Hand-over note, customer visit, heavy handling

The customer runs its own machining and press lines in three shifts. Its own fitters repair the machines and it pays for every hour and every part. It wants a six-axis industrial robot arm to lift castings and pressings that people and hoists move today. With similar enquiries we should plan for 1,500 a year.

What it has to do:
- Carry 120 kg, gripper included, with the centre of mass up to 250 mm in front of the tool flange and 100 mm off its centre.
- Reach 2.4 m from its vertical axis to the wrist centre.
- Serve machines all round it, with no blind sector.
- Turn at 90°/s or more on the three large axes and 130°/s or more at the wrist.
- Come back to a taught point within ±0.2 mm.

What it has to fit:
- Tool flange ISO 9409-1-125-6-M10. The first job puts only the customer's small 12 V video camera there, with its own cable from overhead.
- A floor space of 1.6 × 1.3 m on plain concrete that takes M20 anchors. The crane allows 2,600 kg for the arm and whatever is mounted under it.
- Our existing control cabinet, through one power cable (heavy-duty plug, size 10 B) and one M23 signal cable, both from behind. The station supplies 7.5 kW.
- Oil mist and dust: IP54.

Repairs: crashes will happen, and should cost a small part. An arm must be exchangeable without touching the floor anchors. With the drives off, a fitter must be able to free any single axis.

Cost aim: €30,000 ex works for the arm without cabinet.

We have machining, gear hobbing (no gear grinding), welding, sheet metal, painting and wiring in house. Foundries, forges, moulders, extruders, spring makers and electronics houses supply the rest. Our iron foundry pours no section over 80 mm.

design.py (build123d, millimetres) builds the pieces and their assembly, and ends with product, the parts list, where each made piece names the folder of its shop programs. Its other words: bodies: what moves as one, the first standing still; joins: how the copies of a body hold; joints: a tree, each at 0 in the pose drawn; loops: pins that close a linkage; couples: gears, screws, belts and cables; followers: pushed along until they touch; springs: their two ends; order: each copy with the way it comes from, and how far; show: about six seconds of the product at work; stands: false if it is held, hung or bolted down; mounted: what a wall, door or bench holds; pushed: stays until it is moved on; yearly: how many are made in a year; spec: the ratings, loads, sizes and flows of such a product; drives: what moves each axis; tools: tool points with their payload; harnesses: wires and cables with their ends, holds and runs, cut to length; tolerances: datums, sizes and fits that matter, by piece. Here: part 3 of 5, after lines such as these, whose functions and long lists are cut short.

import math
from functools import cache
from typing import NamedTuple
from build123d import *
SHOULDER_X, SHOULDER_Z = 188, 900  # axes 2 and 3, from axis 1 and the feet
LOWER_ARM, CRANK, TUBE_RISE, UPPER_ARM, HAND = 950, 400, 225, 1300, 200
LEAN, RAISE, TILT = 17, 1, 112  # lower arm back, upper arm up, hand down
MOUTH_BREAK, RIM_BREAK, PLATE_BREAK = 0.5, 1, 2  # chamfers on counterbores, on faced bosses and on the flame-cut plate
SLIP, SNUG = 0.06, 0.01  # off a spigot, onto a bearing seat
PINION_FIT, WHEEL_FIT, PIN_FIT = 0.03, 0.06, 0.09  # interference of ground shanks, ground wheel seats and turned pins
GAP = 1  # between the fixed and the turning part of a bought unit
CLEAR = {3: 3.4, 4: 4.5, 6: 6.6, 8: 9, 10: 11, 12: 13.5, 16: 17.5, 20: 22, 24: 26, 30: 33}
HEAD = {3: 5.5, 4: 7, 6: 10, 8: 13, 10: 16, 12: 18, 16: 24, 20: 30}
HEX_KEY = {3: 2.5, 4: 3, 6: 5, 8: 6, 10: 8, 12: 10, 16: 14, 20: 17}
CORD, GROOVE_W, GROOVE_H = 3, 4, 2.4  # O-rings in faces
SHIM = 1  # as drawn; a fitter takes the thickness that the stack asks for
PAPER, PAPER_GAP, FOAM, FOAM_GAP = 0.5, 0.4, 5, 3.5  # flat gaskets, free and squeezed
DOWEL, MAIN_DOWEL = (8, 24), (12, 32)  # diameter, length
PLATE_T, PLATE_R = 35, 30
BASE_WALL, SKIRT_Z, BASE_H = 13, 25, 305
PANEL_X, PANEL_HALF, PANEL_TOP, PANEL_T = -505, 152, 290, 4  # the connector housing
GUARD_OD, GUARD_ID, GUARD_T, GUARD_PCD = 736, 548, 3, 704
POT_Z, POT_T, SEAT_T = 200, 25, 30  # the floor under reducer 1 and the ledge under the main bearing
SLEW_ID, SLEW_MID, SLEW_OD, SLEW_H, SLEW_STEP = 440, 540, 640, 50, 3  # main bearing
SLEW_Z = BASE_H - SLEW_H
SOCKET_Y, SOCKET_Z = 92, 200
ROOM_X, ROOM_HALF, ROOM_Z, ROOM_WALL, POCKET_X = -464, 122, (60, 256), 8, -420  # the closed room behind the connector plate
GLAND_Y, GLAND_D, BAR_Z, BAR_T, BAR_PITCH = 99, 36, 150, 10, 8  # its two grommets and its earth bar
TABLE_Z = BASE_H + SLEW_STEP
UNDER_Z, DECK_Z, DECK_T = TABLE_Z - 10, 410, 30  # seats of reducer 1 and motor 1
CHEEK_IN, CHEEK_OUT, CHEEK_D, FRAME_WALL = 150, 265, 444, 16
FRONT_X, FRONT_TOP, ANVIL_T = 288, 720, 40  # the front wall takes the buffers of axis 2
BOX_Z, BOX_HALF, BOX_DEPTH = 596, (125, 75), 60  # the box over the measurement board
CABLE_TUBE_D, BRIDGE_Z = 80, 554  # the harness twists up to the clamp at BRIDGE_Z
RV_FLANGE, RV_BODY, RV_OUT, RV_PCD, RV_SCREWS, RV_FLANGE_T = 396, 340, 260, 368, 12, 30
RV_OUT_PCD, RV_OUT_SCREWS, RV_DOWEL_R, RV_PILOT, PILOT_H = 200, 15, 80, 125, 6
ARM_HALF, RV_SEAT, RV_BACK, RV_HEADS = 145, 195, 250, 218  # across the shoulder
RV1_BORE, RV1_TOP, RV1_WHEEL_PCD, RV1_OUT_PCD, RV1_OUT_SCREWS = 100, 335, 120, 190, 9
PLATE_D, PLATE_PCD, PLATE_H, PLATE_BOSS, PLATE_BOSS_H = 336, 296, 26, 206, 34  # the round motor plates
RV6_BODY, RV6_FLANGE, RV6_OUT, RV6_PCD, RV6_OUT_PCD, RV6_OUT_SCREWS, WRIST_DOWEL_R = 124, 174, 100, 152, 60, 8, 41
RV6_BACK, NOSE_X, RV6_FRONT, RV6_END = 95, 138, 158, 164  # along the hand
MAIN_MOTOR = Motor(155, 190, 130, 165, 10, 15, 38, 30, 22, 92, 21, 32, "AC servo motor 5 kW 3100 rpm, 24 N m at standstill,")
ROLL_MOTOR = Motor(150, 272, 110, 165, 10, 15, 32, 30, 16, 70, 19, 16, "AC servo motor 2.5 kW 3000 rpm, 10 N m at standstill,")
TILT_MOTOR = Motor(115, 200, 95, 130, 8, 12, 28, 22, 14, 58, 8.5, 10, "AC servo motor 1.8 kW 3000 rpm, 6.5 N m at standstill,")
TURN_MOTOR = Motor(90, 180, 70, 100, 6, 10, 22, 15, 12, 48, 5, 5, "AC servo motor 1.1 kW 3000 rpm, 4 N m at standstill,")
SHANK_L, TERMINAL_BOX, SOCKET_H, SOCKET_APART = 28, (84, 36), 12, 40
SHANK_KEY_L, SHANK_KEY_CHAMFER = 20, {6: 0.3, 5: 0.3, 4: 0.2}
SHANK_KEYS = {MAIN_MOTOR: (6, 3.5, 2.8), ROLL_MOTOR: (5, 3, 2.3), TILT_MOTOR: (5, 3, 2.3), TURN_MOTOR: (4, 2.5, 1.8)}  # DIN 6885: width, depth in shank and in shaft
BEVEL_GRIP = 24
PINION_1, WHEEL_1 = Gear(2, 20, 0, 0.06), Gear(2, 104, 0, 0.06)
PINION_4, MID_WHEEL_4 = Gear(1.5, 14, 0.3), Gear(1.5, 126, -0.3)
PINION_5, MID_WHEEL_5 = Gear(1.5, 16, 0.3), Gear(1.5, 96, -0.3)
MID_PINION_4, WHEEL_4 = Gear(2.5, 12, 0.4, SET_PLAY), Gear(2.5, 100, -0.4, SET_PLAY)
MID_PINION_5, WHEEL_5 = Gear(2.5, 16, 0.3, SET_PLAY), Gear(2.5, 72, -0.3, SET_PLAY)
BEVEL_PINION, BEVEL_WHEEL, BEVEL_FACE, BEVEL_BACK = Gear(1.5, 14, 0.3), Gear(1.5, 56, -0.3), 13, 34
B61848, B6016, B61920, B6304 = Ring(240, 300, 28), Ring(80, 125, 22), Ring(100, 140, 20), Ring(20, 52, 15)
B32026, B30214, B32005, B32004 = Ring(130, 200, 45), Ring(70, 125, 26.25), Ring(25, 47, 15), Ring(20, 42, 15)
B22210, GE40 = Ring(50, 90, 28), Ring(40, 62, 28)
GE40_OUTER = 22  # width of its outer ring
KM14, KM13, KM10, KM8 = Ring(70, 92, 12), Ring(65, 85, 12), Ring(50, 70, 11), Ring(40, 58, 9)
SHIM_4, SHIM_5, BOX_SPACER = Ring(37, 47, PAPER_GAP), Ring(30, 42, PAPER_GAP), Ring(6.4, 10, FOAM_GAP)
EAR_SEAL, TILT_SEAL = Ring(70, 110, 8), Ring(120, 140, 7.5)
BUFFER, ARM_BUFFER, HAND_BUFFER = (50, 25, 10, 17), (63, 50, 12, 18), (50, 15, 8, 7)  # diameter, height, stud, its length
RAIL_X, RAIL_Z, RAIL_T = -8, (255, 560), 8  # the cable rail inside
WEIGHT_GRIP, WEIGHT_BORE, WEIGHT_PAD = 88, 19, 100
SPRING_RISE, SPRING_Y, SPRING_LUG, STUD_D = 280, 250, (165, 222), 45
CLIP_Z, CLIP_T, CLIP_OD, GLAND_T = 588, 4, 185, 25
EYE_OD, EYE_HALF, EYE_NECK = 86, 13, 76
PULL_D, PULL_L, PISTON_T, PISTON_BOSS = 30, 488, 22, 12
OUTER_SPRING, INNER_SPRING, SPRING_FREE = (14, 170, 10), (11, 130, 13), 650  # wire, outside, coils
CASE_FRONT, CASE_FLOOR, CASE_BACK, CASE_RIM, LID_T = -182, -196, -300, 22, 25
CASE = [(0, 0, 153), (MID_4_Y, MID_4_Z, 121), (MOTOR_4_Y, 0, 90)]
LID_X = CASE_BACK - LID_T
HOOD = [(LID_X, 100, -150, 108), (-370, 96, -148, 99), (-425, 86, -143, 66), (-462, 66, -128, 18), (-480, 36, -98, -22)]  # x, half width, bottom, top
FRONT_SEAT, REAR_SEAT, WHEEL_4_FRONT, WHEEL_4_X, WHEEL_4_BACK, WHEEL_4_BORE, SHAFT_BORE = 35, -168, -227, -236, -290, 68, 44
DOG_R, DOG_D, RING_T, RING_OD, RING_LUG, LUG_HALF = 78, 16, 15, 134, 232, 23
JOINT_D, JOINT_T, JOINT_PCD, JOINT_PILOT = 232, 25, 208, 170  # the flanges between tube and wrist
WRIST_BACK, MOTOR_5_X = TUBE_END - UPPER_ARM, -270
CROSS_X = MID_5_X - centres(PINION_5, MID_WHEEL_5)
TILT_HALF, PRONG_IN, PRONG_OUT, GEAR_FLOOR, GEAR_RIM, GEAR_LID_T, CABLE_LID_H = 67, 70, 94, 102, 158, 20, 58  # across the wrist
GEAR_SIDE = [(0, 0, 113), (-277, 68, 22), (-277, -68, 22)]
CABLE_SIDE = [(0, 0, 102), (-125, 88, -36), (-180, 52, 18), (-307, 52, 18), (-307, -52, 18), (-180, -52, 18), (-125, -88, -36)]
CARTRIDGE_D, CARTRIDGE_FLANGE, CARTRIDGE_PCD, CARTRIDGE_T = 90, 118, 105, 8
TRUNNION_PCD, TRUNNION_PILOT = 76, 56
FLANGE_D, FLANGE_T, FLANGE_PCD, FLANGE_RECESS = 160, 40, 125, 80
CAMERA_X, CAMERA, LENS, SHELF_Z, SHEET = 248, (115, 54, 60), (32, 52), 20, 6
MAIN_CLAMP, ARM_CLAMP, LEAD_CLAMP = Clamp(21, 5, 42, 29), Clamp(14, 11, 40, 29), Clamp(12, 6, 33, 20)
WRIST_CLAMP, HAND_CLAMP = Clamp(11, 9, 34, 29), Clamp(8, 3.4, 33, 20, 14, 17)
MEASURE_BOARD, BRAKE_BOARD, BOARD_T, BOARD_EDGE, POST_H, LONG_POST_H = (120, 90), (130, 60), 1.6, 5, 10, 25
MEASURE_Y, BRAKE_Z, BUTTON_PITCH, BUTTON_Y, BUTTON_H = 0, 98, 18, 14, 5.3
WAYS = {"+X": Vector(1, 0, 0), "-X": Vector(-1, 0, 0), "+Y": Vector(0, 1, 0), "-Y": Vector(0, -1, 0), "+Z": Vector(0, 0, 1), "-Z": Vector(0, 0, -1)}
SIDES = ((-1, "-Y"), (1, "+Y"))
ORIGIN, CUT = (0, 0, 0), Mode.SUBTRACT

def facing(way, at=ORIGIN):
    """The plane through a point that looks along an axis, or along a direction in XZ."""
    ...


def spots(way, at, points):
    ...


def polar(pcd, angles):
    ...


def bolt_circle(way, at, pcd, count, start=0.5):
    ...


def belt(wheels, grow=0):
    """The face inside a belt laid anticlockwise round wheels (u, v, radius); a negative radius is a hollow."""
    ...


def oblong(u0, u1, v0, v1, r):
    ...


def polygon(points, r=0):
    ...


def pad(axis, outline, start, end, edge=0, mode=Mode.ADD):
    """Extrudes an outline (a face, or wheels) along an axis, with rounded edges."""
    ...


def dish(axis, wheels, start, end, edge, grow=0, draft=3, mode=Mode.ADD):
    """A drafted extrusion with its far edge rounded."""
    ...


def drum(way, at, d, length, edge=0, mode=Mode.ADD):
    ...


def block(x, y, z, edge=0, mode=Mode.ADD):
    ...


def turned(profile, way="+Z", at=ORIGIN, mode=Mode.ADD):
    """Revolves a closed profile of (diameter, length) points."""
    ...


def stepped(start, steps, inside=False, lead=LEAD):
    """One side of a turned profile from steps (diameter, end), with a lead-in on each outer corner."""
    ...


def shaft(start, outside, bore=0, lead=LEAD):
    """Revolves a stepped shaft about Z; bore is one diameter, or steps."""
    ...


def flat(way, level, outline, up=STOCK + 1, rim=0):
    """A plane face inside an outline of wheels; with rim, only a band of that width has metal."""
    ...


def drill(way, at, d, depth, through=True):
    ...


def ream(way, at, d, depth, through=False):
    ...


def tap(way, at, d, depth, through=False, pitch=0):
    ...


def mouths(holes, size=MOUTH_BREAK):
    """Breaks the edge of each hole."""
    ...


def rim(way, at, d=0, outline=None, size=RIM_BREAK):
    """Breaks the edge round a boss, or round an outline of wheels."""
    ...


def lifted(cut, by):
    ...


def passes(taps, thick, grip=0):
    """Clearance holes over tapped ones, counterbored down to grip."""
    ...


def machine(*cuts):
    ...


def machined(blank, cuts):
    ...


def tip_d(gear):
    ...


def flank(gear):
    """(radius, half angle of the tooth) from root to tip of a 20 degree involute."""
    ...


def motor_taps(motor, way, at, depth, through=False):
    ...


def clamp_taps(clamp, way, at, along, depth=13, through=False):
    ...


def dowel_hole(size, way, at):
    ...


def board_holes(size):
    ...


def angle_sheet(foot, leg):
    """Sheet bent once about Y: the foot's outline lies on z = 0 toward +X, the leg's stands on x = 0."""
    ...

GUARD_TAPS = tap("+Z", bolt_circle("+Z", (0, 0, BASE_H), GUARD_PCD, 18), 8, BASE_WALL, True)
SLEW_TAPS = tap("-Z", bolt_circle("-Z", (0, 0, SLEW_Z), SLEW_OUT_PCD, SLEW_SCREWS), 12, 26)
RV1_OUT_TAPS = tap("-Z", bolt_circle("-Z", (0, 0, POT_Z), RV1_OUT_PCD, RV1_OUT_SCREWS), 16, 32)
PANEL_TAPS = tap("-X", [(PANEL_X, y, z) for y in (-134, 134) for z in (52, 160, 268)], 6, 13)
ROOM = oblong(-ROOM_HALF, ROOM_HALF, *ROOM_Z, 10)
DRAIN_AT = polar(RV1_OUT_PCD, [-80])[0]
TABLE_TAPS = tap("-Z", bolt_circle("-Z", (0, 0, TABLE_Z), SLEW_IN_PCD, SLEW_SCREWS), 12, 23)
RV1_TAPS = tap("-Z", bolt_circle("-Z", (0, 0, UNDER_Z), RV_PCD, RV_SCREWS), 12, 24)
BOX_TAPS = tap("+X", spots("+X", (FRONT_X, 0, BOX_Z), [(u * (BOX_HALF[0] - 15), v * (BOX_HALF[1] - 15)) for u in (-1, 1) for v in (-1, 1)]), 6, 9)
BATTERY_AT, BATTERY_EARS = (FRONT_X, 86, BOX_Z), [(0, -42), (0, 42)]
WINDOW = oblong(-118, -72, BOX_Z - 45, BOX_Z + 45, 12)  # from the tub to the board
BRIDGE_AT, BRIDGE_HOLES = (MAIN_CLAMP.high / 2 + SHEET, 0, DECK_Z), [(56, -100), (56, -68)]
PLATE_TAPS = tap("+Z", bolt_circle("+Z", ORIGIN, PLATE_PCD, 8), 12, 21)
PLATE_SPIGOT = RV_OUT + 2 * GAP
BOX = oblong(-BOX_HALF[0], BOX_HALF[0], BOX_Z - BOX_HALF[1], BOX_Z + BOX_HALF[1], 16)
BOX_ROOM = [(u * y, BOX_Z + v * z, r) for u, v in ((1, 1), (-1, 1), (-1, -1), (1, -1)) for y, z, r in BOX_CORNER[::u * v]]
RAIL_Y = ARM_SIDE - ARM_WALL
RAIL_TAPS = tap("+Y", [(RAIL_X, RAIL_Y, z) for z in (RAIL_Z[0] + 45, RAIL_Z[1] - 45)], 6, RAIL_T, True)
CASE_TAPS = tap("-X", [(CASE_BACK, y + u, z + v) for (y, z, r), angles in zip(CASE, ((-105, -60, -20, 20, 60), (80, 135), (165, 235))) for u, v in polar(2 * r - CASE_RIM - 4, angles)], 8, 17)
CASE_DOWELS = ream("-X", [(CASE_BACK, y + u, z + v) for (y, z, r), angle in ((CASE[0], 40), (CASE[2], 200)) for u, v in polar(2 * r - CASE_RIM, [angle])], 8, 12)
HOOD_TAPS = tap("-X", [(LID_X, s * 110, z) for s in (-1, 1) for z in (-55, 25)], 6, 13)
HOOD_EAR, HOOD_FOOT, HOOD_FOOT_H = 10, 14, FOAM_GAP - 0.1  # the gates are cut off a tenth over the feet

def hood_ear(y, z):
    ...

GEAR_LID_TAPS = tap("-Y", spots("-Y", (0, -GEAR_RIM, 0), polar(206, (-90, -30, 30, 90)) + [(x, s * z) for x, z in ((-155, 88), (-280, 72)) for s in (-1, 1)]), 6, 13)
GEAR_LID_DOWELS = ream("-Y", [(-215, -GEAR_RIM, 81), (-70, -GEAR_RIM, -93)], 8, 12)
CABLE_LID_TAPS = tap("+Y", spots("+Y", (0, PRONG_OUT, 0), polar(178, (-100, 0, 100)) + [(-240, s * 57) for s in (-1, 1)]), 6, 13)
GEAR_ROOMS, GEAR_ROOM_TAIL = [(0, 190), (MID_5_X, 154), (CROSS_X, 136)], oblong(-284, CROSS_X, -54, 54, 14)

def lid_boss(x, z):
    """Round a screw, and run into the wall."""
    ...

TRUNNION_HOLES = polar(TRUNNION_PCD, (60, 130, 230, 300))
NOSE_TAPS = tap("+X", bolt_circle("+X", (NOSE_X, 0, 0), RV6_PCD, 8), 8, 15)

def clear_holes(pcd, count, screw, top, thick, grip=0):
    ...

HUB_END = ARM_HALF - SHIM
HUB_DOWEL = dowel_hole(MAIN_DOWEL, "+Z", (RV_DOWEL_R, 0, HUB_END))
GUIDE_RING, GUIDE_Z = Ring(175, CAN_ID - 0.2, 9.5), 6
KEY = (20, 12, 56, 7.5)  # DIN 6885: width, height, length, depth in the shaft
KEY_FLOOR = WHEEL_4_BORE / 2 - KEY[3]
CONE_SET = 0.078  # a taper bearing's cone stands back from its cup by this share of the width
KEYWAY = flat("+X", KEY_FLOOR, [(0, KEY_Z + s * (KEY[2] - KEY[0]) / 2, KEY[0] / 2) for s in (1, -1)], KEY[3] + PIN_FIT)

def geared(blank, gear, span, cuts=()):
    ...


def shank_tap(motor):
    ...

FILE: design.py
def shank_cuts(motor, length, grip=0):
    """Keyway and screw hole of a pinion that stands so far out of the shaft; with grip, the screw's head is sunk to that length."""
    width, depth, _ = SHANK_KEYS[motor]
    keyway = flat("+X", motor.shank / 2 - depth, [(0, (SHANK_L + s * (SHANK_KEY_L - width)) / 2, width / 2) for s in (1, -1)], depth + 0.5)
    return [keyway, *passes(shank_tap(motor)._replace(at=[(0, 0, SHANK_L)]), SHANK_L + length, grip and SHANK_L + grip)]


def pinion_blank(gear, motor, span):
    """Its shank sits in the motor's shaft, whose end is z = 0; its neck, or the ends of its teeth, bear on that end."""
    neck = [(math.floor(tip_d(gear) - 4.5 * gear.module - 0.1), 0)] if span[1] else []
    with BuildPart() as pinion:
        shaft(span[0], [(tip_d(gear), span[1]), *neck, (motor.shank - SNUG, SHANK_L - 1)], lead=0.5)
    return pinion.part


def wheel_blank(start, outside, bore_d):
    with BuildPart() as wheel:
        shaft(start, outside, bore_d, 0.5)
    return wheel.part


# Where the teeth lie along each gear's axis
PINION_1_SPAN, WHEEL_1_SPAN = (-48, -17), (RV1_TOP, RV1_TOP + 25)
PINION_4_SPAN, MID_WHEEL_4_SPAN, MID_PINION_4_SPAN, WHEEL_4_SPAN = (-30, 0), (-222, -202), (CASE_BACK, WHEEL_4_X + 2), (WHEEL_4_X - 36, WHEEL_4_X)
PINION_5_SPAN, MID_WHEEL_5_SPAN, MID_PINION_5_SPAN, WHEEL_5_SPAN = (138, 157), (140, 156), (GEAR_FLOOR, 140), (104, 138)
AXIS_1_PINION_CUTS, AXIS_4_PINION_CUTS = shank_cuts(MAIN_MOTOR, -PINION_1_SPAN[0]), shank_cuts(ROLL_MOTOR, -PINION_4_SPAN[0])
AXIS_1_WHEEL_CUTS = clear_holes(RV1_WHEEL_PCD, 6, 8, WHEEL_1_SPAN[1], 25)
DOG_HOLE = ream("-Z", [(DOG_R, 0, WHEEL_4_SPAN[0])], DOG_D, WHEEL_4_X - WHEEL_4_SPAN[0], True)
AXIS_4_WHEEL_CUTS = [DOG_HOLE]
WHEEL_5_GRIP, MID_5_BORE, HUB_4_D = 54, 34, 110
RING_SEAT = WHEEL_4_SPAN[0] - 2  # the shoulder that the stop ring runs against
AXIS_5_WHEEL_CUTS = [*clear_holes(TRUNNION_PCD, 8, 12, WHEEL_5_SPAN[1], WHEEL_5_SPAN[1] - TILT_HALF, WHEEL_5_GRIP), dowel_hole(DOWEL, "-Z", (WRIST_DOWEL_R, 0, TILT_HALF))]
TRUNNION = [(TRUNNION_PILOT - SLIP, TILT_HALF), (B61920.bore, PRONG_OUT)]
BEVEL_SEAT, CARTRIDGE_TOP, CARTRIDGE_NOSE = BEVEL_BACK + 10, GEAR_FLOOR + CARTRIDGE_T, PINION_5_SPAN[0]


def axis_1_pinion_blank():
    return pinion_blank(PINION_1, MAIN_MOTOR, PINION_1_SPAN)


def make_axis_1_pinion():
    return geared(axis_1_pinion_blank(), PINION_1, PINION_1_SPAN, AXIS_1_PINION_CUTS)


def axis_1_wheel_blank():
    return wheel_blank(RV1_TOP, [(tip_d(WHEEL_1), WHEEL_1_SPAN[1])], 96)


def make_axis_1_wheel():
    return geared(axis_1_wheel_blank(), WHEEL_1, WHEEL_1_SPAN, AXIS_1_WHEEL_CUTS)


def axis_4_pinion_blank():
    return pinion_blank(PINION_4, ROLL_MOTOR, PINION_4_SPAN)


def make_axis_4_pinion():
    return geared(axis_4_pinion_blank(), PINION_4, PINION_4_SPAN, AXIS_4_PINION_CUTS)


def axis_4_layshaft_blank():
    """Its rear cone goes on inside the housing, where no anvil backs the shaft, and so has a transition fit."""
    d, _, width = B32005
    return wheel_blank(CASE_BACK - width, [(d, CASE_BACK), (tip_d(MID_PINION_4), MID_PINION_4_SPAN[1]), (d + WHEEL_FIT, CASE_FLOOR), (d + SNUG, CASE_FLOOR + width)], 0)


def make_axis_4_layshaft():
    return geared(axis_4_layshaft_blank(), MID_PINION_4, MID_PINION_4_SPAN)


def axis_4_lay_wheel_blank():
    start, end = MID_WHEEL_4_SPAN
    return wheel_blank(MID_PINION_4_SPAN[1], [(60, start), (tip_d(MID_WHEEL_4), end), (32, CASE_FLOOR)], B32005.bore)


def make_axis_4_lay_wheel():
    return geared(axis_4_lay_wheel_blank(), MID_WHEEL_4, MID_WHEEL_4_SPAN)


def axis_4_wheel_blank():
    return wheel_blank(WHEEL_4_BACK, [(HUB_4_D, RING_SEAT), (RING_OD - 4, WHEEL_4_SPAN[0]), (tip_d(WHEEL_4), WHEEL_4_X), (HUB_4_D, WHEEL_4_FRONT)], WHEEL_4_BORE)


KEYWAY_TO = WHEEL_4_BORE / 2 + 4.9


def make_axis_4_wheel():
    with BuildPart() as wheel:
        add(geared(axis_4_wheel_blank(), WHEEL_4, WHEEL_4_SPAN, AXIS_4_WHEEL_CUTS))
        block((0, KEYWAY_TO), (-KEY[0] / 2, KEY[0] / 2), (WHEEL_4_BACK, WHEEL_4_FRONT), mode=CUT)
    return wheel.part


def axis_5_cross_shaft_blank():
    return wheel_blank(20, [(B6304.bore + SNUG, CARTRIDGE_NOSE), (tip_d(PINION_5), PINION_5_SPAN[1])], 0)


def make_axis_5_cross_shaft():
    return geared(axis_5_cross_shaft_blank(), PINION_5, PINION_5_SPAN)


def axis_5_layshaft_blank():
    """Its inner cone lies in the fork under the last wheel before the shaft comes, and so has a sliding fit; the preload keeps it from turning."""
    d, _, width = B32004
    return wheel_blank(GEAR_FLOOR - width, [(d - SNUG, GEAR_FLOOR), (tip_d(MID_PINION_5), MID_PINION_5_SPAN[1]), (MID_5_BORE + PIN_FIT, MID_WHEEL_5_SPAN[1]),
                                            (d + 6, GEAR_RIM), (d + SNUG, GEAR_RIM + width)], 0)


def make_axis_5_layshaft():
    return geared(axis_5_layshaft_blank(), MID_PINION_5, MID_PINION_5_SPAN)


def axis_5_lay_wheel_blank():
    return wheel_blank(MID_WHEEL_5_SPAN[0], [(tip_d(MID_WHEEL_5), MID_WHEEL_5_SPAN[1])], MID_5_BORE)


def make_axis_5_lay_wheel():
    return geared(axis_5_lay_wheel_blank(), MID_WHEEL_5, MID_WHEEL_5_SPAN)


def axis_5_wheel_blank():
    return wheel_blank(TILT_HALF - PILOT_H, [*TRUNNION, (TILT_SEAL.bore, WHEEL_5_SPAN[0]), (tip_d(WHEEL_5), WHEEL_5_SPAN[1])], 0)


def make_axis_5_wheel():
    return geared(axis_5_wheel_blank(), WHEEL_5, WHEEL_5_SPAN, AXIS_5_WHEEL_CUTS)


TRUNNION_TOP = PRONG_OUT + 7
HAND_CLAMP_TAPS = clamp_taps(HAND_CLAMP, "+Z", (31, 0, TRUNNION_TOP), "+X")
CABLE_TRUNNION_CUTS = [*passes(tap("+Z", spots("+Z", (0, 0, TILT_HALF), TRUNNION_HOLES), 10, 0), TRUNNION_TOP - TILT_HALF, 20), HAND_CLAMP_TAPS]


def cable_trunnion_blank():
    with BuildPart() as trunnion:
        shaft(TILT_HALF - PILOT_H, [TRUNNION[0], (B61920.bore, PRONG_OUT + SHIM), (B61920.bore + 11, TRUNNION_TOP)], 46)
    return trunnion.part


def make_cable_trunnion():
    return machined(cable_trunnion_blank(), CABLE_TRUNNION_CUTS)


BEVEL_CARTRIDGE_CUTS = clear_holes(CARTRIDGE_PCD, 4, 6, CARTRIDGE_TOP, CARTRIDGE_T)


def bevel_cartridge_blank():
    with BuildPart() as cartridge:
        shaft(BEVEL_SEAT, [(68, PRONG_IN), (CARTRIDGE_D - SLIP / 2, GEAR_FLOOR + SHIM), (CARTRIDGE_FLANGE, CARTRIDGE_TOP), (68, CARTRIDGE_NOSE)],
              [(B6304.od, BEVEL_SEAT + B6304.width), (45, CARTRIDGE_NOSE - B6304.width), (B6304.od, CARTRIDGE_NOSE)], 0.5)
    return cartridge.part


def make_bevel_cartridge():
    return machined(bevel_cartridge_blank(), BEVEL_CARTRIDGE_CUTS)


RECESS_Z = HAND - 8
TOOL_TAPS = tap("+Z", bolt_circle("+Z", (0, 0, HAND), FLANGE_PCD, 6, 0), 10, 20)
FLANGE_DOWEL = dowel_hole(DOWEL, "-Z", (WRIST_DOWEL_R, 0, RV6_END))
TOOL_FLANGE_CUTS = [TOOL_TAPS, ream("+Z", [(0, -FLANGE_PCD / 2, HAND)], 10, 12), *clear_holes(RV6_OUT_PCD, RV6_OUT_SCREWS, 10, RECESS_Z, RECESS_Z - RV6_END, 17), FLANGE_DOWEL]


def tool_flange_blank():
    with BuildPart() as flange:
        back = HAND - FLANGE_T
        shaft(back, [(FLANGE_D - 14, back + 8), (FLANGE_D, HAND)], [(RV6_OUT, RV6_END), (0, RECESS_Z), (FLANGE_RECESS, HAND)])
    return flange.part


def make_tool_flange():
    return machined(tool_flange_blank(), TOOL_FLANGE_CUTS)


def coil(spring, length):
    with BuildPart() as tube:
        shaft(0, [(spring[1], length)], spring[1] - 2 * spring[0], 0)
    return tube.part


SPRING_SPAN = math.sqrt(LOWER_ARM**2 + SPRING_RISE**2 - 2 * LOWER_ARM * SPRING_RISE * math.cos(math.radians(LEAN)))
PISTON_Z = EYE_NECK + PULL_L + PISTON_BOSS - SPRING_SPAN
SPRING_FITTED = PISTON_Z + CLIP_Z - GLAND_T


def make_outer_spring():
    return coil(OUTER_SPRING, SPRING_FITTED)


def make_inner_spring():
    return coil(INNER_SPRING, SPRING_FITTED)


# ================================================================ sheet pieces and boards
GUARD_HOLES = drill("+Z", [(x, y, GUARD_T) for x, y, _ in GUARD_TAPS.at if y > 0], 10, GUARD_T)
GUARD_CUTS = [rim("+Z", (0, 0, GUARD_T), GUARD_OD, size=MOUTH_BREAK), mouths(drill("+Z", [(0, 0, GUARD_T)], GUARD_ID, GUARD_T))]


def bearing_guard_blank():
    with BuildPart() as guard:
        shaft(0, [(GUARD_OD, GUARD_T)], GUARD_ID, 0)
        split(bisect_by=Plane.XZ.offset(-0.5), keep=Keep.BOTTOM)
        machine(GUARD_HOLES)
    return guard.part


def make_bearing_guard():
    return machined(bearing_guard_blank(), GUARD_CUTS)


HAN, HAN_HOLES = (43, 73, 28), [(u * 16, v * 41.5) for u in (-1, 1) for v in (-1, 1)]  # a bulkhead housing of size 10 B
ROUND_HOLES = [(u * 14, v * 14) for u in (-1, 1) for v in (-1, 1)]
POWER_AT, SIGNAL_AT = ((PANEL_X - PANEL_T, s * SOCKET_Y, SOCKET_Z) for s in (-1, 1))
SOCKET_TAPS = tap("-X", spots("-X", POWER_AT, HAN_HOLES) + spots("-X", SIGNAL_AT, ROUND_HOLES), 4, PANEL_T, True)
POST_TAPS = tap("+X", spots("+X", (PANEL_X, 0, BRAKE_Z), board_holes(BRAKE_BOARD)), 3, PANEL_T, True)
BUTTONS = [((k - 2.5) * BUTTON_PITCH, BUTTON_Y) for k in range(6)]
BUTTON_HOLES = drill("-X", spots("-X", (PANEL_X - PANEL_T, 0, BRAKE_Z), BUTTONS), 8, PANEL_T)
EARTH_TAP = tap("+X", [(PANEL_X, 52, 215)], 6, PANEL_T, True)
PANEL = oblong(-146, 146, 40, 280, 8)
CONNECTOR_PLATE_CUTS = [SOCKET_TAPS, POST_TAPS, EARTH_TAP]


def connector_plate_blank():
    with BuildPart() as plate:
        out = PANEL_X - PANEL_T
        pad("X", PANEL, out, PANEL_X)
        pad("X", oblong(-SOCKET_Y - 18, -SOCKET_Y + 18, SOCKET_Z - 34, SOCKET_Z + 34, 3), out, PANEL_X, mode=CUT)
        machine(drill("-X", [SIGNAL_AT], 24, PANEL_T), BUTTON_HOLES, drill("-X", lifted(PANEL_TAPS, PANEL_T), 7, PANEL_T))
    return plate.part


def make_connector_plate():
    return machined(connector_plate_blank(), CONNECTOR_PLATE_CUTS)


BEND = 2 * SHEET
CABLE_BRIDGE = ([(BEND, -120), (70, -120), (70, -50), (BEND, -50)],
                [(-120, BEND), (-50, BEND), (-50, 90), (-20, 129), (32, 129), (32, 159), (-50, 159), (-80, 190), (-80, 275), (-136, 275), (-136, 160), (-120, 100)])

CABLE_BRIDGE_CUTS = [clamp_taps(MAIN_CLAMP, "+X", (SHEET, 0, BRIDGE_Z - DECK_Z), "+Z", SHEET, True), clamp_taps(ARM_CLAMP, "+X", (SHEET, -108, 258), "+Z", SHEET, True),
                     drill("+Z", [(u, v, SHEET) for u, v in BRIDGE_HOLES], CLEAR[8], SHEET)]
STAY_HOLES = [(24, -18), (24, 18)]
CABLE_STAY = ([(BEND, -28), (38, -28), (38, 28), (BEND, 28)], [(-28, BEND), (28, BEND), (28, 190), (-28, 190)])
CABLE_STAY_CUTS = [clamp_taps(WRIST_CLAMP, "-X", (0, 0, 172), "+Z", SHEET, True), drill("+Z", [(u, v, SHEET) for u, v in STAY_HOLES], CLEAR[6], SHEET)]
CAMERA_BRACKET = ([(BEND, -44), (48, -44), (48, 44), (BEND, 44)], [(-44, BEND), (44, BEND), (44, 24), (20, 50), (20, 140), (-20, 140), (-20, 50), (-44, 24)])
CAMERA_FOOT = tap("+Z", [(y - SHELF_Z, x, 0) for x, y in polar(FLANGE_PCD, (60, 120))], 10, 20)
CAMERA_TAPS = tap("+X", [(0, 0, 80), (0, 0, 120)], 6, 11)
CAMERA_BRACKET_CUTS = passes(CAMERA_FOOT, SHEET) + passes(CAMERA_TAPS, SHEET)


def bracket(outlines, cuts):
    with BuildPart() as angle:
        angle_sheet(*outlines)
        machine(*cuts)
    return angle.part


def make_cable_bridge():
    return bracket(CABLE_BRIDGE, CABLE_BRIDGE_CUTS)


def make_cable_stay():
    return bracket(CABLE_STAY, CABLE_STAY_CUTS)


def make_camera_bracket():
    return bracket(CAMERA_BRACKET, CAMERA_BRACKET_CUTS)


CABLE_RAIL_CUTS = [*[clamp_taps(ARM_CLAMP, "-Y", (RAIL_X, RAIL_Y - RAIL_T, z), "+Z", RAIL_T, True) for z in RAIL_Z], RAIL_TAPS]


def cable_rail_blank():
    with BuildPart() as rail:
        pad("Y", oblong(RAIL_X - 28, RAIL_X + 28, RAIL_Z[0] - 14, RAIL_Z[1] + 14, 6), RAIL_Y - RAIL_T, RAIL_Y)
    return rail.part


def make_cable_rail():
    return machined(cable_rail_blank(), CABLE_RAIL_CUTS)


def make_crank_shim():
    """Sets the crank's bearings free between the two reducers."""
    with BuildPart() as shim:
        shaft(HUB_END, [(B61848.bore + 14, ARM_HALF)], RV_PILOT + 0.5, 0)
        machine(*clear_holes(RV_OUT_PCD, RV_OUT_SCREWS, 16, ARM_HALF, SHIM), *passes(HUB_DOWEL, SHIM))
    return shim.part


def make_axis_1_shim():
    """Fills the gap that is measured under reducer 1 once the main bearing carries the frame."""
    with BuildPart() as shim:
        shaft(POT_Z - SHIM, [(RV_OUT + 2, POT_Z)], 112, 0)
        machine(*passes(RV1_OUT_TAPS, SHIM), drill("+Z", [(*DRAIN_AT, POT_Z)], 12, SHIM))
    return shim.part


def make_stop_ring():
    start = (WHEEL_4_BACK + RING_SEAT - RING_T) / 2
    with BuildPart() as ring:
        drum("+Z", (0, 0, start), RING_OD, RING_T)
        pad("Z", polygon([(0, 0), *polar(RING_LUG, (180 - LUG_HALF, 180, 180 + LUG_HALF))]), start, start + RING_T)
        drum("+Z", (0, 0, start), HUB_4_D + 0.5, RING_T, mode=CUT)
    return ring.part


def make_stop_ring_washer():
    with BuildPart() as washer:
        shaft(WHEEL_4_BACK - SHIM, [(RING_OD - 4, WHEEL_4_BACK)], KM13.bore + 0.5, 0)
    return washer.part


def make_bevel_shim():
    """Sets the play of the bevel pair."""
    with BuildPart() as shim:
        shaft(GEAR_FLOOR, [(CARTRIDGE_FLANGE, GEAR_FLOOR + SHIM)], CARTRIDGE_D + 0.5, 0)
        machine(*clear_holes(CARTRIDGE_PCD, 4, 6, GEAR_FLOOR + SHIM, SHIM))
    return shim.part


def make_gear_cover_gasket():
    with BuildPart() as gasket:
        pad("X", CASE, CASE_BACK - PAPER, CASE_BACK)
        pad("X", belt(CASE, -CASE_RIM - 1), CASE_BACK - PAPER, CASE_BACK, mode=CUT)
        machine(*passes(CASE_TAPS, PAPER), *passes(CASE_DOWELS, PAPER))
    return gasket.part


def make_wrist_gasket():
    faces = (-GEAR_RIM - PAPER, -GEAR_RIM)
    with BuildPart() as gasket:
        pad("Y", GEAR_SIDE, *faces)
        pad("Y", GEAR_ROOM_TAIL, *faces, mode=CUT)
        for x, d in GEAR_ROOMS:
            drum("-Y", (x, -GEAR_RIM, 0), d, PAPER, mode=CUT)
        machine(*passes(GEAR_LID_TAPS, PAPER), *passes(GEAR_LID_DOWELS, PAPER))
    return gasket.part


def make_board_box_gasket():
    with BuildPart() as gasket:
        pad("X", BOX, FRONT_X, FRONT_X + FOAM)
        pad("X", belt(BOX_ROOM, -2), FRONT_X, FRONT_X + FOAM, mode=CUT)
        machine(drill("+X", lifted(BOX_TAPS, FOAM), BOX_SPACER.od, FOAM))
    return gasket.part


def make_connector_gasket():
    with BuildPart() as gasket:
        pad("X", PANEL, PANEL_X - FOAM, PANEL_X)
        pad("X", ROOM, PANEL_X - FOAM, PANEL_X, mode=CUT)
        machine(drill("-X", lifted(PANEL_TAPS, FOAM), BOX_SPACER.od, FOAM))
    return gasket.part


def make_hood_gasket():
    _, half, low, high = HOOD[0]
    rim = oblong(-half, half, low, high, 0.85 * half)
    with BuildPart() as gasket:
        pad("X", rim, LID_X - FOAM, LID_X)
        for _, y, z in HOOD_TAPS.at:
            pad("X", hood_ear(y, z), LID_X - FOAM, LID_X)
        pad("X", belt(rim, -9), LID_X - FOAM, LID_X, mode=CUT)
        machine(drill("-X", lifted(HOOD_TAPS, FOAM), HOOD_FOOT, FOAM))
    return gasket.part


HOOD_SEAL_Z, HOOD_SEAL_T = HOOD[0][2], 10
HOOD_SLOTS = [(LID_X - 30, 10, WRIST_CLAMP.power), (LID_X - 30, -10, WRIST_CLAMP.signal)]  # x, y, width; the cables pass aslant


def make_hood_seal():
    """Shuts the hood's notch round the cables."""
    # It is slit to each slot, which isn't drawn
    with BuildPart() as seal:
        pad("Z", polygon([(LID_X - x, s * half) for s, _ in SIDES for x, half in ((FOAM, 27), (70.5, 23.5))[::s]], 3), HOOD_SEAL_Z, HOOD_SEAL_Z + HOOD_SEAL_T)
        for x, y, d in HOOD_SLOTS:
            pad("Z", [(x + 6, y, d / 2), (x - 6, y, d / 2)], HOOD_SEAL_Z, HOOD_SEAL_Z + HOOD_SEAL_T, mode=CUT)
    return seal.part


def make_cable_cover_gasket():
    faces = (PRONG_OUT, PRONG_OUT + PAPER)
    with BuildPart() as gasket:
        pad("Y", CABLE_SIDE, *faces)
        pad("Y", belt(CABLE_SIDE, -7), *faces, mode=CUT)
        for x, _, z in CABLE_LID_TAPS.at:
            pad("Y", lid_boss(x, z), *faces)
        machine(*passes(CABLE_LID_TAPS, PAPER))
    return gasket.part


def board(size):
    with BuildPart() as laminate:
        block((-size[0] / 2, size[0] / 2), (-size[1] / 2, size[1] / 2), (0, BOARD_T))
        machine(drill("+Z", [(u, v, BOARD_T) for u, v in board_holes(size)], 3.2, BOARD_T))
    return laminate.part


def make_measurement_board():
    return board(MEASURE_BOARD)


def make_brake_release_board():
    return board(BRAKE_BOARD)


# ================================================================ bought units
STAY_TAPS = tap("+Z", [(u + WRIST_CLAMP.high / 2, v, TILT_MOTOR.length) for u, v in STAY_HOLES], 6, 11)


def motor_sockets(motor):
    """Mouth and direction of the power socket and the resolver socket."""
    if motor is TILT_MOTOR:
        return [((-26, v, motor.length + 10), "+Z") for v in (-14, 14)]
    if motor is TURN_MOTOR:
        return [((motor.square / 2 + 5.5, v, RV6_BACK - 36), "+Z") for v in (-5, 6)]
    return [((u * SOCKET_APART / 2, -motor.square / 2 - SOCKET_H, motor.length + TERMINAL_BOX[1] / 2 - 2), "-Y") for u in (-1, 1)]


def motor_rooms(motor):
    """(diameter, from, to) of the rotor's drum, the brake and the resolver."""
    return [(d, round(a * motor.length), round(b * motor.length)) for d, a, b in ((motor.rotor, 0.12, 0.62), (round(0.7 * motor.square), 0.68, 0.84), (37, 0.86, 0.95))]


def make_stator(motor):
    half, notch = motor.square / 2, motor.pcd / 2 / math.sqrt(2) - HEAD[motor.screw] / 2 - 3
    with BuildPart() as stator:
        pad("Z", oblong(-half, half, -half, half, 8), 0, motor.length)
        if motor is ROLL_MOTOR:  # cooling ribs
            for z in range(36, 160, 28):
                pad("Z", oblong(-half - 5, half + 5, -half - 5, half + 5, 62), z, z + 9, 2)
        shaft_room = motor.pcd + 2.2 * motor.screw + 3
        turned([(0, 0), (shaft_room, 0), (shaft_room, motor.length - 12), (motor.square - 8, motor.length), (0, motor.length)], mode=Mode.INTERSECT)
        with PolarLocations(0, 4):
            pad("Z", oblong(notch, 120, notch, 120, 8), motor.flange, motor.length, mode=CUT)
        shaft(-4, [(motor.spigot - SLIP, 1)])
        if motor in (MAIN_MOTOR, ROLL_MOTOR):
            block((-TERMINAL_BOX[0] / 2, TERMINAL_BOX[0] / 2), (2 - half, half - 2), (motor.length - 20, motor.length + TERMINAL_BOX[1]), 6)
        for at, way in motor_sockets(motor):
            if motor is TURN_MOTOR:  # its leads leave a flat outlet, along its side
                block((half - 2, half + 10), (at[1] - 6, at[1] + 6), (at[2] - 24, at[2]))
                continue
            drum(-WAYS[way] if "Y" not in way else "+Y", at, 26 if "Y" in way else 20, SOCKET_H + 4)
        ring_groove(motor.spigot + 10, 0)
        machine(*clear_holes(motor.pcd, 4, motor.screw, motor.flange, motor.flange), *[STAY_TAPS] * (motor is TILT_MOTOR))
        rooms = motor_rooms(motor)
        drum("+Z", (0, 0, -4), motor.shaft + 0.1, rooms[2][1] + 4, mode=CUT)
        for (d, start, end), play in zip(rooms, (GAP, 0, 0)):
            drum("+Z", (0, 0, start - play / 10), d + 2 * play, end - start + play / 5, mode=CUT)
    return stator.part


def make_rotor(motor):
    (d, start, end), brake, resolver = motor_rooms(motor)
    width, _, depth = SHANK_KEYS[motor]
    with BuildPart() as rotor:
        shaft(-motor.reach, [(motor.shaft, start), (d, end), (motor.shaft, brake[1] - 1), (16, resolver[2] - 1)], [(motor.shank, SHANK_L - motor.reach), (0, resolver[2] - 1)], 0.5)
        block((0, motor.shank / 2 + depth), (-width / 2, width / 2), (-motor.reach, SHANK_L - motor.reach), mode=CUT)
        machine(shank_tap(motor))
    return rotor.part


def make_motor_ring(motor, room):
    d, start, end = motor_rooms(motor)[room]
    with BuildPart() as ring:
        shaft(start, [(d, end)], 17)
    return ring.part


def race(ring, taper):
    """The line along which the rollers run in the outer ring."""
    d, od, w = ring
    span = od - d
    if taper:
        return [(od - 0.36 * span, 0), (od - 0.14 * span, 0.78 * w)]
    return [(od - f * span, z * w) for f, z in ((0.3, 0.2), (0.2, 0.35), (0.2, 0.65), (0.3, 0.8))]


def make_outer_ring(ring, taper=False):
    line, inset = race(ring, taper), (ring.width - GE40_OUTER) / 2 if ring is GE40 else 0
    with BuildPart() as outer:
        ends = [] if taper else [(line[0][0], inset), (line[0][0], ring.width - inset)]
        turned(ends[:1] + line + ends[1:] + stepped(inset, [(ring.od, line[-1][1] if taper else ring.width - inset)], lead=0.6)[::-1])
    return outer.part


def make_inner_ring(ring, taper=False):
    """With its rollers and cage."""
    rib = ring.bore + 0.3 * (ring.od - ring.bore)
    line = [(d - 0.1, z) for d, z in race(ring, taper)]
    start = CONE_SET * ring.width if taper else 0
    if taper:
        line[0] = (0.9 * line[0][0] + 0.1 * line[1][0], start)
    with BuildPart() as inner:
        front = [] if taper else [(rib, 0), (rib, line[0][1])]
        turned(front + line + [(rib, line[-1][1]), (rib, ring.width)] + stepped(start, [(ring.bore, ring.width)], True, 0.6)[::-1])
    return inner.part


SLEW_RACE = [(SLEW_MID + 1, SLEW_Z + 14), (SLEW_MID + 25, SLEW_Z + 26), (SLEW_MID + 1, SLEW_Z + 38)]
SLEW_GRIP = 37


def make_slew_outer():
    """Reducer 1 is centred on it before the base is bolted to both."""
    with BuildPart() as ring:
        turned([(SLEW_MID + 1, SLEW_Z), *SLEW_RACE, (SLEW_MID + 1, BASE_H)] + stepped(SLEW_Z, [(SLEW_OD - 0.2, BASE_H)])[::-1])
        machine(SLEW_TAPS)
    return ring.part


def make_slew_inner():
    with BuildPart() as ring:
        low = SLEW_Z + SLEW_STEP
        turned([(SLEW_MID - 2, low), *[(d - 0.2, z) for d, z in SLEW_RACE], (SLEW_MID - 2, TABLE_Z)] + stepped(low, [(SLEW_ID, TABLE_Z)], True)[::-1])
        machine(*passes(TABLE_TAPS, SLEW_H, SLEW_GRIP))
    return ring.part


RV1_RING, RV_RING = RV_BODY + 8, PLATE_SPIGOT + 12  # mean diameters of their O-rings
RV1_WHEEL_TAPS = tap("+Z", bolt_circle("+Z", (0, 0, RV1_TOP), RV1_WHEEL_PCD, 6), 8, 18)


def ring_groove(mean, floor):
    turned([(mean + u * GROOVE_W, floor + v * GROOVE_H) for u, v in ((-1, 0), (-1, 1), (1, 1), (1, 0))], mode=CUT)


def carrier(d, start, end, play=0):
    """The output of a cycloidal reducer, with the collar that runs in its main bearings."""
    middle = (start + end) / 2
    return [(d + 2 * GAP * bool(play), middle - 5 - play), (d + 8 + 2 * play, middle + 5 + play), (d + 2 * GAP * bool(play), end)]


def make_hollow_case():
    with BuildPart() as case:
        inside = carrier(RV_OUT, POT_Z, UNDER_Z + 18, 0.05)
        shaft(POT_Z + 15, [(RV_BODY, UNDER_Z - RV_FLANGE_T), (RV_FLANGE, UNDER_Z), (RV_BODY - 0.15, UNDER_Z + 18)], inside)
        ring_groove(RV1_RING, UNDER_Z - GROOVE_H)
        machine(*passes(RV1_TAPS, RV_FLANGE_T))
    return case.part


def make_hollow_output():
    with BuildPart() as output:
        shaft(POT_Z, carrier(RV_OUT, POT_Z, UNDER_Z + 18), [(RV1_BORE, 268), *carrier(138, 270, UNDER_Z + 18, 0.05)])
        machine(RV1_OUT_TAPS, drill("-Z", [(*DRAIN_AT, POT_Z)], 10, UNDER_Z + 18 - POT_Z))
    return output.part


def make_hollow_input():
    with BuildPart() as sleeve:
        shaft(270, [*carrier(138, 270, UNDER_Z + 18)[:2], (138, RV1_TOP), (96 - SLIP, RV1_TOP + PILOT_H)], CABLE_TUBE_D + 4)
        machine(RV1_WHEEL_TAPS)
    return sleeve.part


RV_PLATE_TAPS = PLATE_TAPS._replace(at=lifted(PLATE_TAPS, RV_BACK))
MAIN_MOTOR_Z = RV_BACK + PLATE_BOSS_H
RV_DOWEL = dowel_hole(MAIN_DOWEL, "-Z", (RV_DOWEL_R, 0, ARM_HALF))


def make_reducer_case():
    with BuildPart() as case:
        shaft(CHEEK_IN + 6, [(RV_BODY - 0.15, RV_SEAT), (RV_FLANGE, RV_SEAT + RV_FLANGE_T), (PLATE_D, RV_BACK)], carrier(RV_OUT, ARM_HALF, RV_BACK, 0.05))
        ring_groove(RV_RING, RV_BACK - GROOVE_H)
        machine(drill("+Z", bolt_circle("+Z", (0, 0, RV_SEAT + RV_FLANGE_T), RV_PCD, RV_SCREWS, 0), CLEAR[12], RV_FLANGE_T), RV_PLATE_TAPS)
    return case.part


def make_reducer_output():
    with BuildPart() as output:
        end = RV_BACK - 12
        shaft(ARM_HALF - PILOT_H, [(RV_PILOT - SLIP, ARM_HALF), *carrier(RV_OUT, ARM_HALF, RV_BACK)[:2], (RV_OUT, end)], [(0, 198), (36 + 2 * GAP, end)])
        machine(*clear_holes(RV_OUT_PCD, RV_OUT_SCREWS, 16, end, end - ARM_HALF, RV_HEADS - ARM_HALF), RV_DOWEL)
    return output.part


def make_input_gear(motor, d, length, grip):
    with BuildPart() as gear:
        shaft(-length, [(d, 0), (motor.shank - SNUG, SHANK_L - 1)], lead=0.5)
        machine(*shank_cuts(motor, length, grip))
    return gear.part


MOTOR_6_TAPS = motor_taps(TURN_MOTOR, "-X", (RV6_BACK, 0, 0), 12)
RV6_OUT_TAPS = tap("+X", bolt_circle("+X", (RV6_END, 0, 0), RV6_OUT_PCD, RV6_OUT_SCREWS), 10, 21)
RV6_DOWEL = dowel_hole(DOWEL, "+X", (RV6_END, WRIST_DOWEL_R, 0))
RV6_INSIDE = RV6_BACK + 19


def make_hand_case():
    with BuildPart() as case:
        turned(stepped(RV6_BACK, [(RV6_BODY - SLIP, NOSE_X), (RV6_FLANGE, RV6_FRONT)])
               + stepped(RV6_BACK, [(TURN_MOTOR.spigot, RV6_BACK + 5), (28, RV6_INSIDE - GAP), *carrier(RV6_OUT, RV6_INSIDE, RV6_FRONT, 0.05)], True)[::-1], "+X")
        machine(MOTOR_6_TAPS, *passes(NOSE_TAPS, RV6_FRONT - NOSE_X, 12))
    return case.part


def make_hand_output():
    with BuildPart() as output:
        turned(stepped(RV6_INSIDE, [*carrier(RV6_OUT, RV6_INSIDE, RV6_FRONT)[:2], (RV6_OUT - SLIP, RV6_END)]) + stepped(RV6_INSIDE, [(18 + 2 * GAP, NOSE_X), (0, RV6_END)], True)[::-1], "+X")
        machine(RV6_OUT_TAPS, RV6_DOWEL)
    return output.part


# ================================================================ standard parts
def hexagon(across_flats, start, end, mode=Mode.ADD):
    pad("Z", polygon(polar(across_flats / math.cos(math.pi / 6), range(0, 360, 60))), start, end, mode=mode)


def shank(d, length):
    return [(0, -length), (d - 1.2, -length), (d, 0.6 - length), (d, 0)]


def make_screw(d, length):
    with BuildPart() as screw:
        turned(shank(d, length) + [(HEAD[d], 0), (HEAD[d], 0.9 * d), (HEAD[d] - 0.2 * d, d), (0, d)])
        hexagon(HEX_KEY[d], 0.45 * d, d, CUT)
    return screw.part


def make_bolt(d, length, flats, washer):
    """A hexagon bolt with its captive washer."""
    with BuildPart() as bolt:
        turned(shank(d, length - 4) + [(washer, 0), (washer, 4), (0, 4)])
        hexagon(flats, 4, 4 + 0.63 * d)
    return bolt.part


def make_eye_bolt():
    with BuildPart() as bolt:
        turned(shank(16, 27) + [(35, 0), (35, 6), (22, 12), (0, 12)])
        with Locations((0, 0, 32)):
            Torus(24.5, 7, rotation=(90, 0, 0))
    return bolt.part


def make_earth_stud():
    """With its nut; the cable's ring lies on the collar."""
    with BuildPart() as stud:
        turned(shank(6, PANEL_T) + [(6, 12), (0, 12)])
        hexagon(10, 0, 4)
        hexagon(10, 5.2, 10.2)
    return stud.part


BAR_WAYS = [(k - 3.5) * BAR_PITCH for k in range(8)]


def make_earth_bar():
    with BuildPart() as bar:
        block((-6.5 * BAR_PITCH, 6.5 * BAR_PITCH), (-6, 6), (0, BAR_T))
        for u in BAR_WAYS:
            drum("+Z", (u, 0, BAR_T), 6, 3)
        machine(drill("+Z", [(s * 5.5 * BAR_PITCH, 0, BAR_T) for s, _ in SIDES], CLEAR[6], BAR_T))
    return bar.part


def make_round_grommet(d):
    # It is slit to its bore, which isn't drawn
    with BuildPart() as grommet:
        shaft(0, [(GLAND_D + 1, ROOM_WALL), (GLAND_D + 8, ROOM_WALL + 3)], d, 0.5)
    return grommet.part


def make_hose_elbow():
    with BuildPart() as elbow:
        turned(shank(12, 9) + [(0, 0)])
        hexagon(17, 0, 5)
        drum("+Z", (0, 0, 5), 16, 18, 2)
        drum("+X", (0, 0, 14), 15, 24)
        drum("+Z", (0, 0, -9), 7, 25, mode=CUT)
        drum("+X", (0, 0, 14), 8, 24, mode=CUT)
    return elbow.part


def make_grease_nipple():
    with BuildPart() as nipple:
        turned(shank(6, 5.5) + [(4.5, 3), (4.5, 6), (6.5, 7.5), (6.5, 8.5), (4, 10), (0, 10)])
        hexagon(7, 0, 3)
    return nipple.part


def make_button_cap():
    stem = BUTTON_H - POST_H - PANEL_T
    with BuildPart() as cap:
        turned([(0, 2), (9, 2), (12, 0), (8, 0), (8, -PANEL_T), (9.4, -PANEL_T), (8, -PANEL_T - 1.2), (6, -PANEL_T - 1.2), (6, 0.8), (4.6, 0.8), (4.6, stem), (0, stem)])
    return cap.part


ENTRY_X, ENTRY_Y = FRONT_X - FRAME_WALL - 3, -102
ENTRIES = {"J1": (BOX_Z - 28, 5), "J2": (BOX_Z - 7, 11), "J3": (BOX_Z + 21, 11)}  # height and bore for each plug's cables


def make_cable_grommet():
    # It is slit to each bore, which isn't drawn
    with BuildPart() as grommet:
        pad("X", belt(WINDOW, 1), ENTRY_X + 3, ENTRY_X + 11)
        pad("X", belt(WINDOW, -4), ENTRY_X + 3, ENTRY_X + 11, mode=CUT)
        pad("X", belt(WINDOW, 5), ENTRY_X - 3, ENTRY_X + 3)
        machine(*[drill("+X", [(ENTRY_X + 3, ENTRY_Y, z)], d, 6) for z, d in ENTRIES.values()])
    return grommet.part


def make_guide_ring():
    with BuildPart() as ring:
        add(make_ring(GUIDE_RING))
        block((80, 100), (-2, 2), (0, GUIDE_RING.width), mode=CUT)
    return ring.part


BLANKING = (12, 12)  # thread and length; having no head, it needs no seat on the cast skin


def make_blanking_screw():
    d, length = BLANKING
    with BuildPart() as screw:
        shaft(-length, [(d, 0)], lead=1)
        hexagon(d / 2, -5, 0, CUT)
    return screw.part


def make_screw_plug():
    with BuildPart() as plug:
        turned(shank(12, 11) + [(17, 0), (17, 3), (0, 3)])
        hexagon(6, -4, 3, CUT)
    return plug.part


def make_buffer(d, high, stud, length):
    with BuildPart() as buffer:
        turned(shank(stud, length) + [(d, 0), (d, high - 3), (d - 6, high), (0, high)])
    return buffer.part


def make_weight_buffer():
    _, high, stud, length = BUFFER
    with BuildPart() as buffer:
        turned(shank(stud, length) + [(0, 0)])
        dish("Z", oblong(-WEIGHT_PAD / 2, WEIGHT_PAD / 2, -WEIGHT_PAD / 2, WEIGHT_PAD / 2, 8), 0, high, 3)
    return buffer.part


def make_dowel(d, length):
    with BuildPart() as dowel:
        shaft(0, [(d + 2 * SNUG, length)])  # m6
    return dowel.part


def make_diamond_pin(d, length):
    """Its head is relieved along X, toward the spigot or dowel that it works with, so that it only clocks."""
    with BuildPart() as pin:
        shaft(0, [(d + 2 * SNUG, length / 2), (d - SNUG, length)])
        with BuildSketch(Plane.XY.offset(length / 2)):
            Circle(d)
            Polygon((0.45 * d, 0), (0, 0.7 * d), (-0.45 * d, 0), (0, -0.7 * d), align=None, mode=CUT)
        extrude(amount=length / 2, mode=CUT)
    return pin.part


def make_key():
    with BuildPart() as key:
        pad("X", KEYWAY.outline, KEY_FLOOR, KEY_FLOOR + KEY[1])
    return key.part


def make_shank_key(size):
    with BuildPart() as key:
        with BuildSketch():
            SlotOverall(SHANK_KEY_L, size)
        extrude(amount=size)
        chamfer(key.faces().sort_by(Axis.Z)[0].edges() + key.faces().sort_by(Axis.Z)[-1].edges(), SHANK_KEY_CHAMFER[size])
    return key.part


def make_ring(ring):
    with BuildPart() as plain:
        shaft(0, [(ring.od, ring.width)], ring.bore, 0.3 * (ring.width > 1))
    return plain.part


def make_ring_nut(ring):
    with BuildPart() as nut:
        shaft(0, [(ring.od, ring.width)], ring.bore, 0.6)
        with PolarLocations(ring.od / 2, 4):
            Box(6, 7, 3 * ring.width, mode=CUT)
    return nut.part


def make_seal(ring):
    d, od, w = ring
    with BuildPart() as seal:
        turned([(d, 1), (d + 5, 1), (d + 5, w - 3), (od - 5, w - 3), (od - 5, 0), (od, 0), (od, w), (d, w)])
    return seal.part


def make_o_ring(mean):
    with BuildPart() as ring:
        Torus(mean / 2, CORD / 2)
    return ring.part


def make_circlip():
    with BuildPart() as clip:
        shaft(0, [(CLIP_OD - 0.1, CLIP_T)], 166, 0)
        block((70, 100), (-14, 14), (0, CLIP_T), mode=CUT)
    return clip.part


def clamp_bores(clamp):
    """(place across the clamp, diameter) for the power and the signal bundle."""
    return [(-clamp.signal / 2 - 1.5, clamp.power), (clamp.power / 2 + 1.5, clamp.signal)]


def make_clamp(clamp):
    with BuildPart() as halves:
        pad("Z", oblong(-clamp.apart / 2 - 7, clamp.apart / 2 + 7, -clamp.long / 2, clamp.long / 2, 4), 0, clamp.foot + clamp.high)
        if clamp.foot:
            pad("Y", oblong(6 - clamp.apart / 2, clamp.apart / 2 - 6, -8, clamp.foot, 4), -clamp.long, clamp.long, mode=CUT)
        machine(*[drill("+Y", [(u, clamp.long / 2, clamp.foot + clamp.high / 2)], d, clamp.long) for u, d in clamp_bores(clamp)],
                *passes(clamp_taps(clamp, "+Z", ORIGIN, "+Y"), clamp.foot + clamp.high))
    return halves.part


def make_post(high):
    with BuildPart() as post:
        hexagon(5.5, 0, high)
        drum("-Z", ORIGIN, 3, PANEL_T)
        drum("-Z", (0, 0, high), 3, 7, mode=CUT)
    return post.part


def make_battery():
    with BuildPart() as pack:
        block((-15, 15), (-30, 30), (0, 44), 3)
        pad("Z", oblong(-8, 8, -48, 48, 4), 0, 4)
        machine(drill("+Z", [(u, v, 4) for u, v in BATTERY_EARS], CLEAR[4], 4))
    return pack.part


def make_power_socket():
    w, h, high = HAN
    with BuildPart() as socket:
        pad("Z", oblong(-22, 22, -47, 47, 4), 0, 4)
        pad("Z", oblong(-w / 2, w / 2, -h / 2, h / 2, 5), 0, high)
        pad("Z", oblong(-17, 17, -33, 33, 3), -14, 0)
        machine(drill("+Z", [(u, v, 4) for u, v in HAN_HOLES], CLEAR[4], 4))
    return socket.part


def make_signal_socket():
    with BuildPart() as socket:
        pad("Z", oblong(-19, 19, -19, 19, 4), 0, 4)
        drum("+Z", (0, 0, -14), 23, 14 + HAN[2])
        machine(drill("+Z", [(u, v, 4) for u, v in ROUND_HOLES], CLEAR[4], 4))
    return socket.part


def make_strap():
    with BuildPart() as strap:
        shaft(0, [(JOINT_D + 2, 18)], JOINT_D, 0)
        with PolarLocations(JOINT_D / 2 + 6, 4, 20):  # its locks, and eyes for cable ties
            block((-5.5, 8), (-16, 16), (1, 17), 2)
            block((-1, 3), (-6, 6), (0, 18), mode=CUT)
    return strap.part


LENS_TAP = tap("+Z", [(-CAMERA[2] / 2, 0, CAMERA_X - HAND + CAMERA[0])], 25.4, 6, pitch=0.8)  # C mount


def make_camera():
    long, wide, high = CAMERA
    start = CAMERA_X - HAND
    with BuildPart() as camera:
        block((-high, 0), (-wide / 2, wide / 2), (start, start + long), 4)
        machine(CAMERA_TAPS, LENS_TAP)
    return camera.part


def make_lens():
    with BuildPart() as lens:
        shaft(-4, [(LENS_TAP.d, 0), (LENS[0] - 3, 14), (LENS[0], LENS[1])], [(0, LENS[1] - 4), (LENS[0] - 7, LENS[1])])
    return lens.part


def make_bevel(gear, mate, back, bore_d=0):
    """A straight bevel gear whose cones meet at the origin; back lists the steps behind its teeth."""
    cone = math.atan2(gear.teeth, mate.teeth)
    reach = gear.module * math.hypot(gear.teeth, mate.teeth) / 2
    toe, virtual = 1 - BEVEL_FACE / reach, gear._replace(teeth=gear.teeth / math.cos(cone))
    along, out = Vector(math.sin(cone), 0, math.cos(cone)), Vector(math.cos(cone), 0, -math.sin(cone))
    side = flank(virtual)
    side.insert(0, (side[0][0] - 1, side[0][1]))
    heel = [along * reach + out * (r * math.cos(a) - virtual.teeth * gear.module / 2) + Vector(0, r * math.sin(a), 0) for r, a in side + [(r, -a) for r, a in side[::-1]]]
    root = along * reach - out * (1.25 - gear.shift) * gear.module
    small, large = ((2 * root.X * f, root.Z * f) for f in (toe - 0.02, 1.02))
    with BuildPart() as bevel:
        turned([(bore_d, small[1]), small, large, *stepped(large[1] + 5, [(large[0], large[1] + 6), *back], lead=0)[1:], (bore_d, back[-1][1])])
        with PolarLocations(0, gear.teeth):
            add(Solid.make_loft([Wire.make_polygon([p * f for p in heel]) for f in (toe, 1)], ruled=True))
    return bevel.part


def make_bevel_pinion():
    """The end of the motor's shaft is z = 0."""
    shoulder = CROSS_X - MOTOR_5_X - TILT_MOTOR.reach
    blank = make_bevel(BEVEL_PINION, BEVEL_WHEEL, [(22, shoulder), (TILT_MOTOR.shank - SNUG, shoulder + SHANK_L - 1)])
    return machined(Pos(0, 0, -shoulder) * blank, shank_cuts(TILT_MOTOR, shoulder, BEVEL_GRIP))


def make_bevel_wheel():
    return make_bevel(BEVEL_WHEEL, BEVEL_PINION, [(44, BEVEL_BACK), (29, BEVEL_SEAT)], B6304.bore - PINION_FIT)


# ================================================================ where the links stand
def at(frame, way, point=ORIGIN):
    return frame * facing(way, point).location


def where(frame, *point):
    return [round(v, 3) for v in (frame * Pos(*point or ORIGIN)).position]


def toward(frame, way):
    return [round(v, 6) for v in at(frame, way).z_axis.direction]


FLOOR = Location()
BASE = Pos(0, 0, PLATE_T)
SHOULDER = BASE * Pos(SHOULDER_X, 0, SHOULDER_Z)
LOWER = SHOULDER * Rot(0, -LEAN, 0)
CRANKED = SHOULDER * Rot(0, -RAISE, 0)
ROD = CRANKED * Pos(-CRANK, 0, 0) * Rot(0, RAISE - LEAN, 0)
ELBOW = LOWER * Pos(0, 0, LOWER_ARM) * Rot(0, LEAN - RAISE, 0)
UPPER = ELBOW * Pos(0, 0, TUBE_RISE)
WRIST = UPPER * Pos(UPPER_ARM, 0, 0)
TILTED = WRIST * Rot(0, TILT, 0)
LID, WRIST_LID = UPPER * Pos(-PAPER_GAP, 0, 0), WRIST * Pos(0, -PAPER_GAP, 0)  # the gear covers, on their gaskets
HOODED, CABLE_LID, PANELLED = LID * Pos(-FOAM_GAP, 0, 0), WRIST * Pos(0, PAPER_GAP, 0), BASE * Pos(-FOAM_GAP, 0, 0)  # and those of the wiring
SPRING_FOOT = SHOULDER * Pos(0, 0, SPRING_RISE)
SPRING_LEAN = math.degrees(math.asin(LOWER_ARM * math.sin(math.radians(LEAN)) / SPRING_SPAN))
CANS = {s: ELBOW * Pos(0, s * SPRING_Y, 0) * Rot(0, RAISE - SPRING_LEAN, 0) for s, _ in SIDES}
SIDE_NAMES = {-1: "right", 1: "left"}

# ================================================================ the list of pieces
ORANGE, IRON, LIGHT, SHAFT_STEEL, GEAR_STEEL = "#f2600a paint", "ductile iron", "aluminium A356", "alloy steel 42CrMo4", "case-hardening steel 16MnCr5"
PIECES, PLACES, BODIES, JOINS = {}, {}, {"base": []}, []
TOLERANCES = {}
# Zones of position: they grow with the span between a casting's seats. Eccentric sleeves take up what that does to the last meshes
POSITION, POSITIONS = 0.05, {"Base": 0.2, "Frame": 0.15, "Lower arm": 0.15, "Arm tube": 0.15, "Crank": 0.12, "Arm housing": 0.12, "Parallel rod": 0.1, "Wrist fork": 0.1}
BAND, BANDS = "H7", {"Axis 5 wheel": "H8"}  # its pin hole is reamed before the quench


def threads(*cuts):
    return [{"male": False, "d": c.d, "pitch": c.pitch, "from": list(Vector(p)), "to": list(q)} for c in cuts if c.kind == "tap" for p, q in zip(c.at, lifted(c, -c.depth))]

def tolerate(name, *features):
    TOLERANCES.setdefault(name, {"general": "ISO 2768-mK", "features": []})["features"] += features
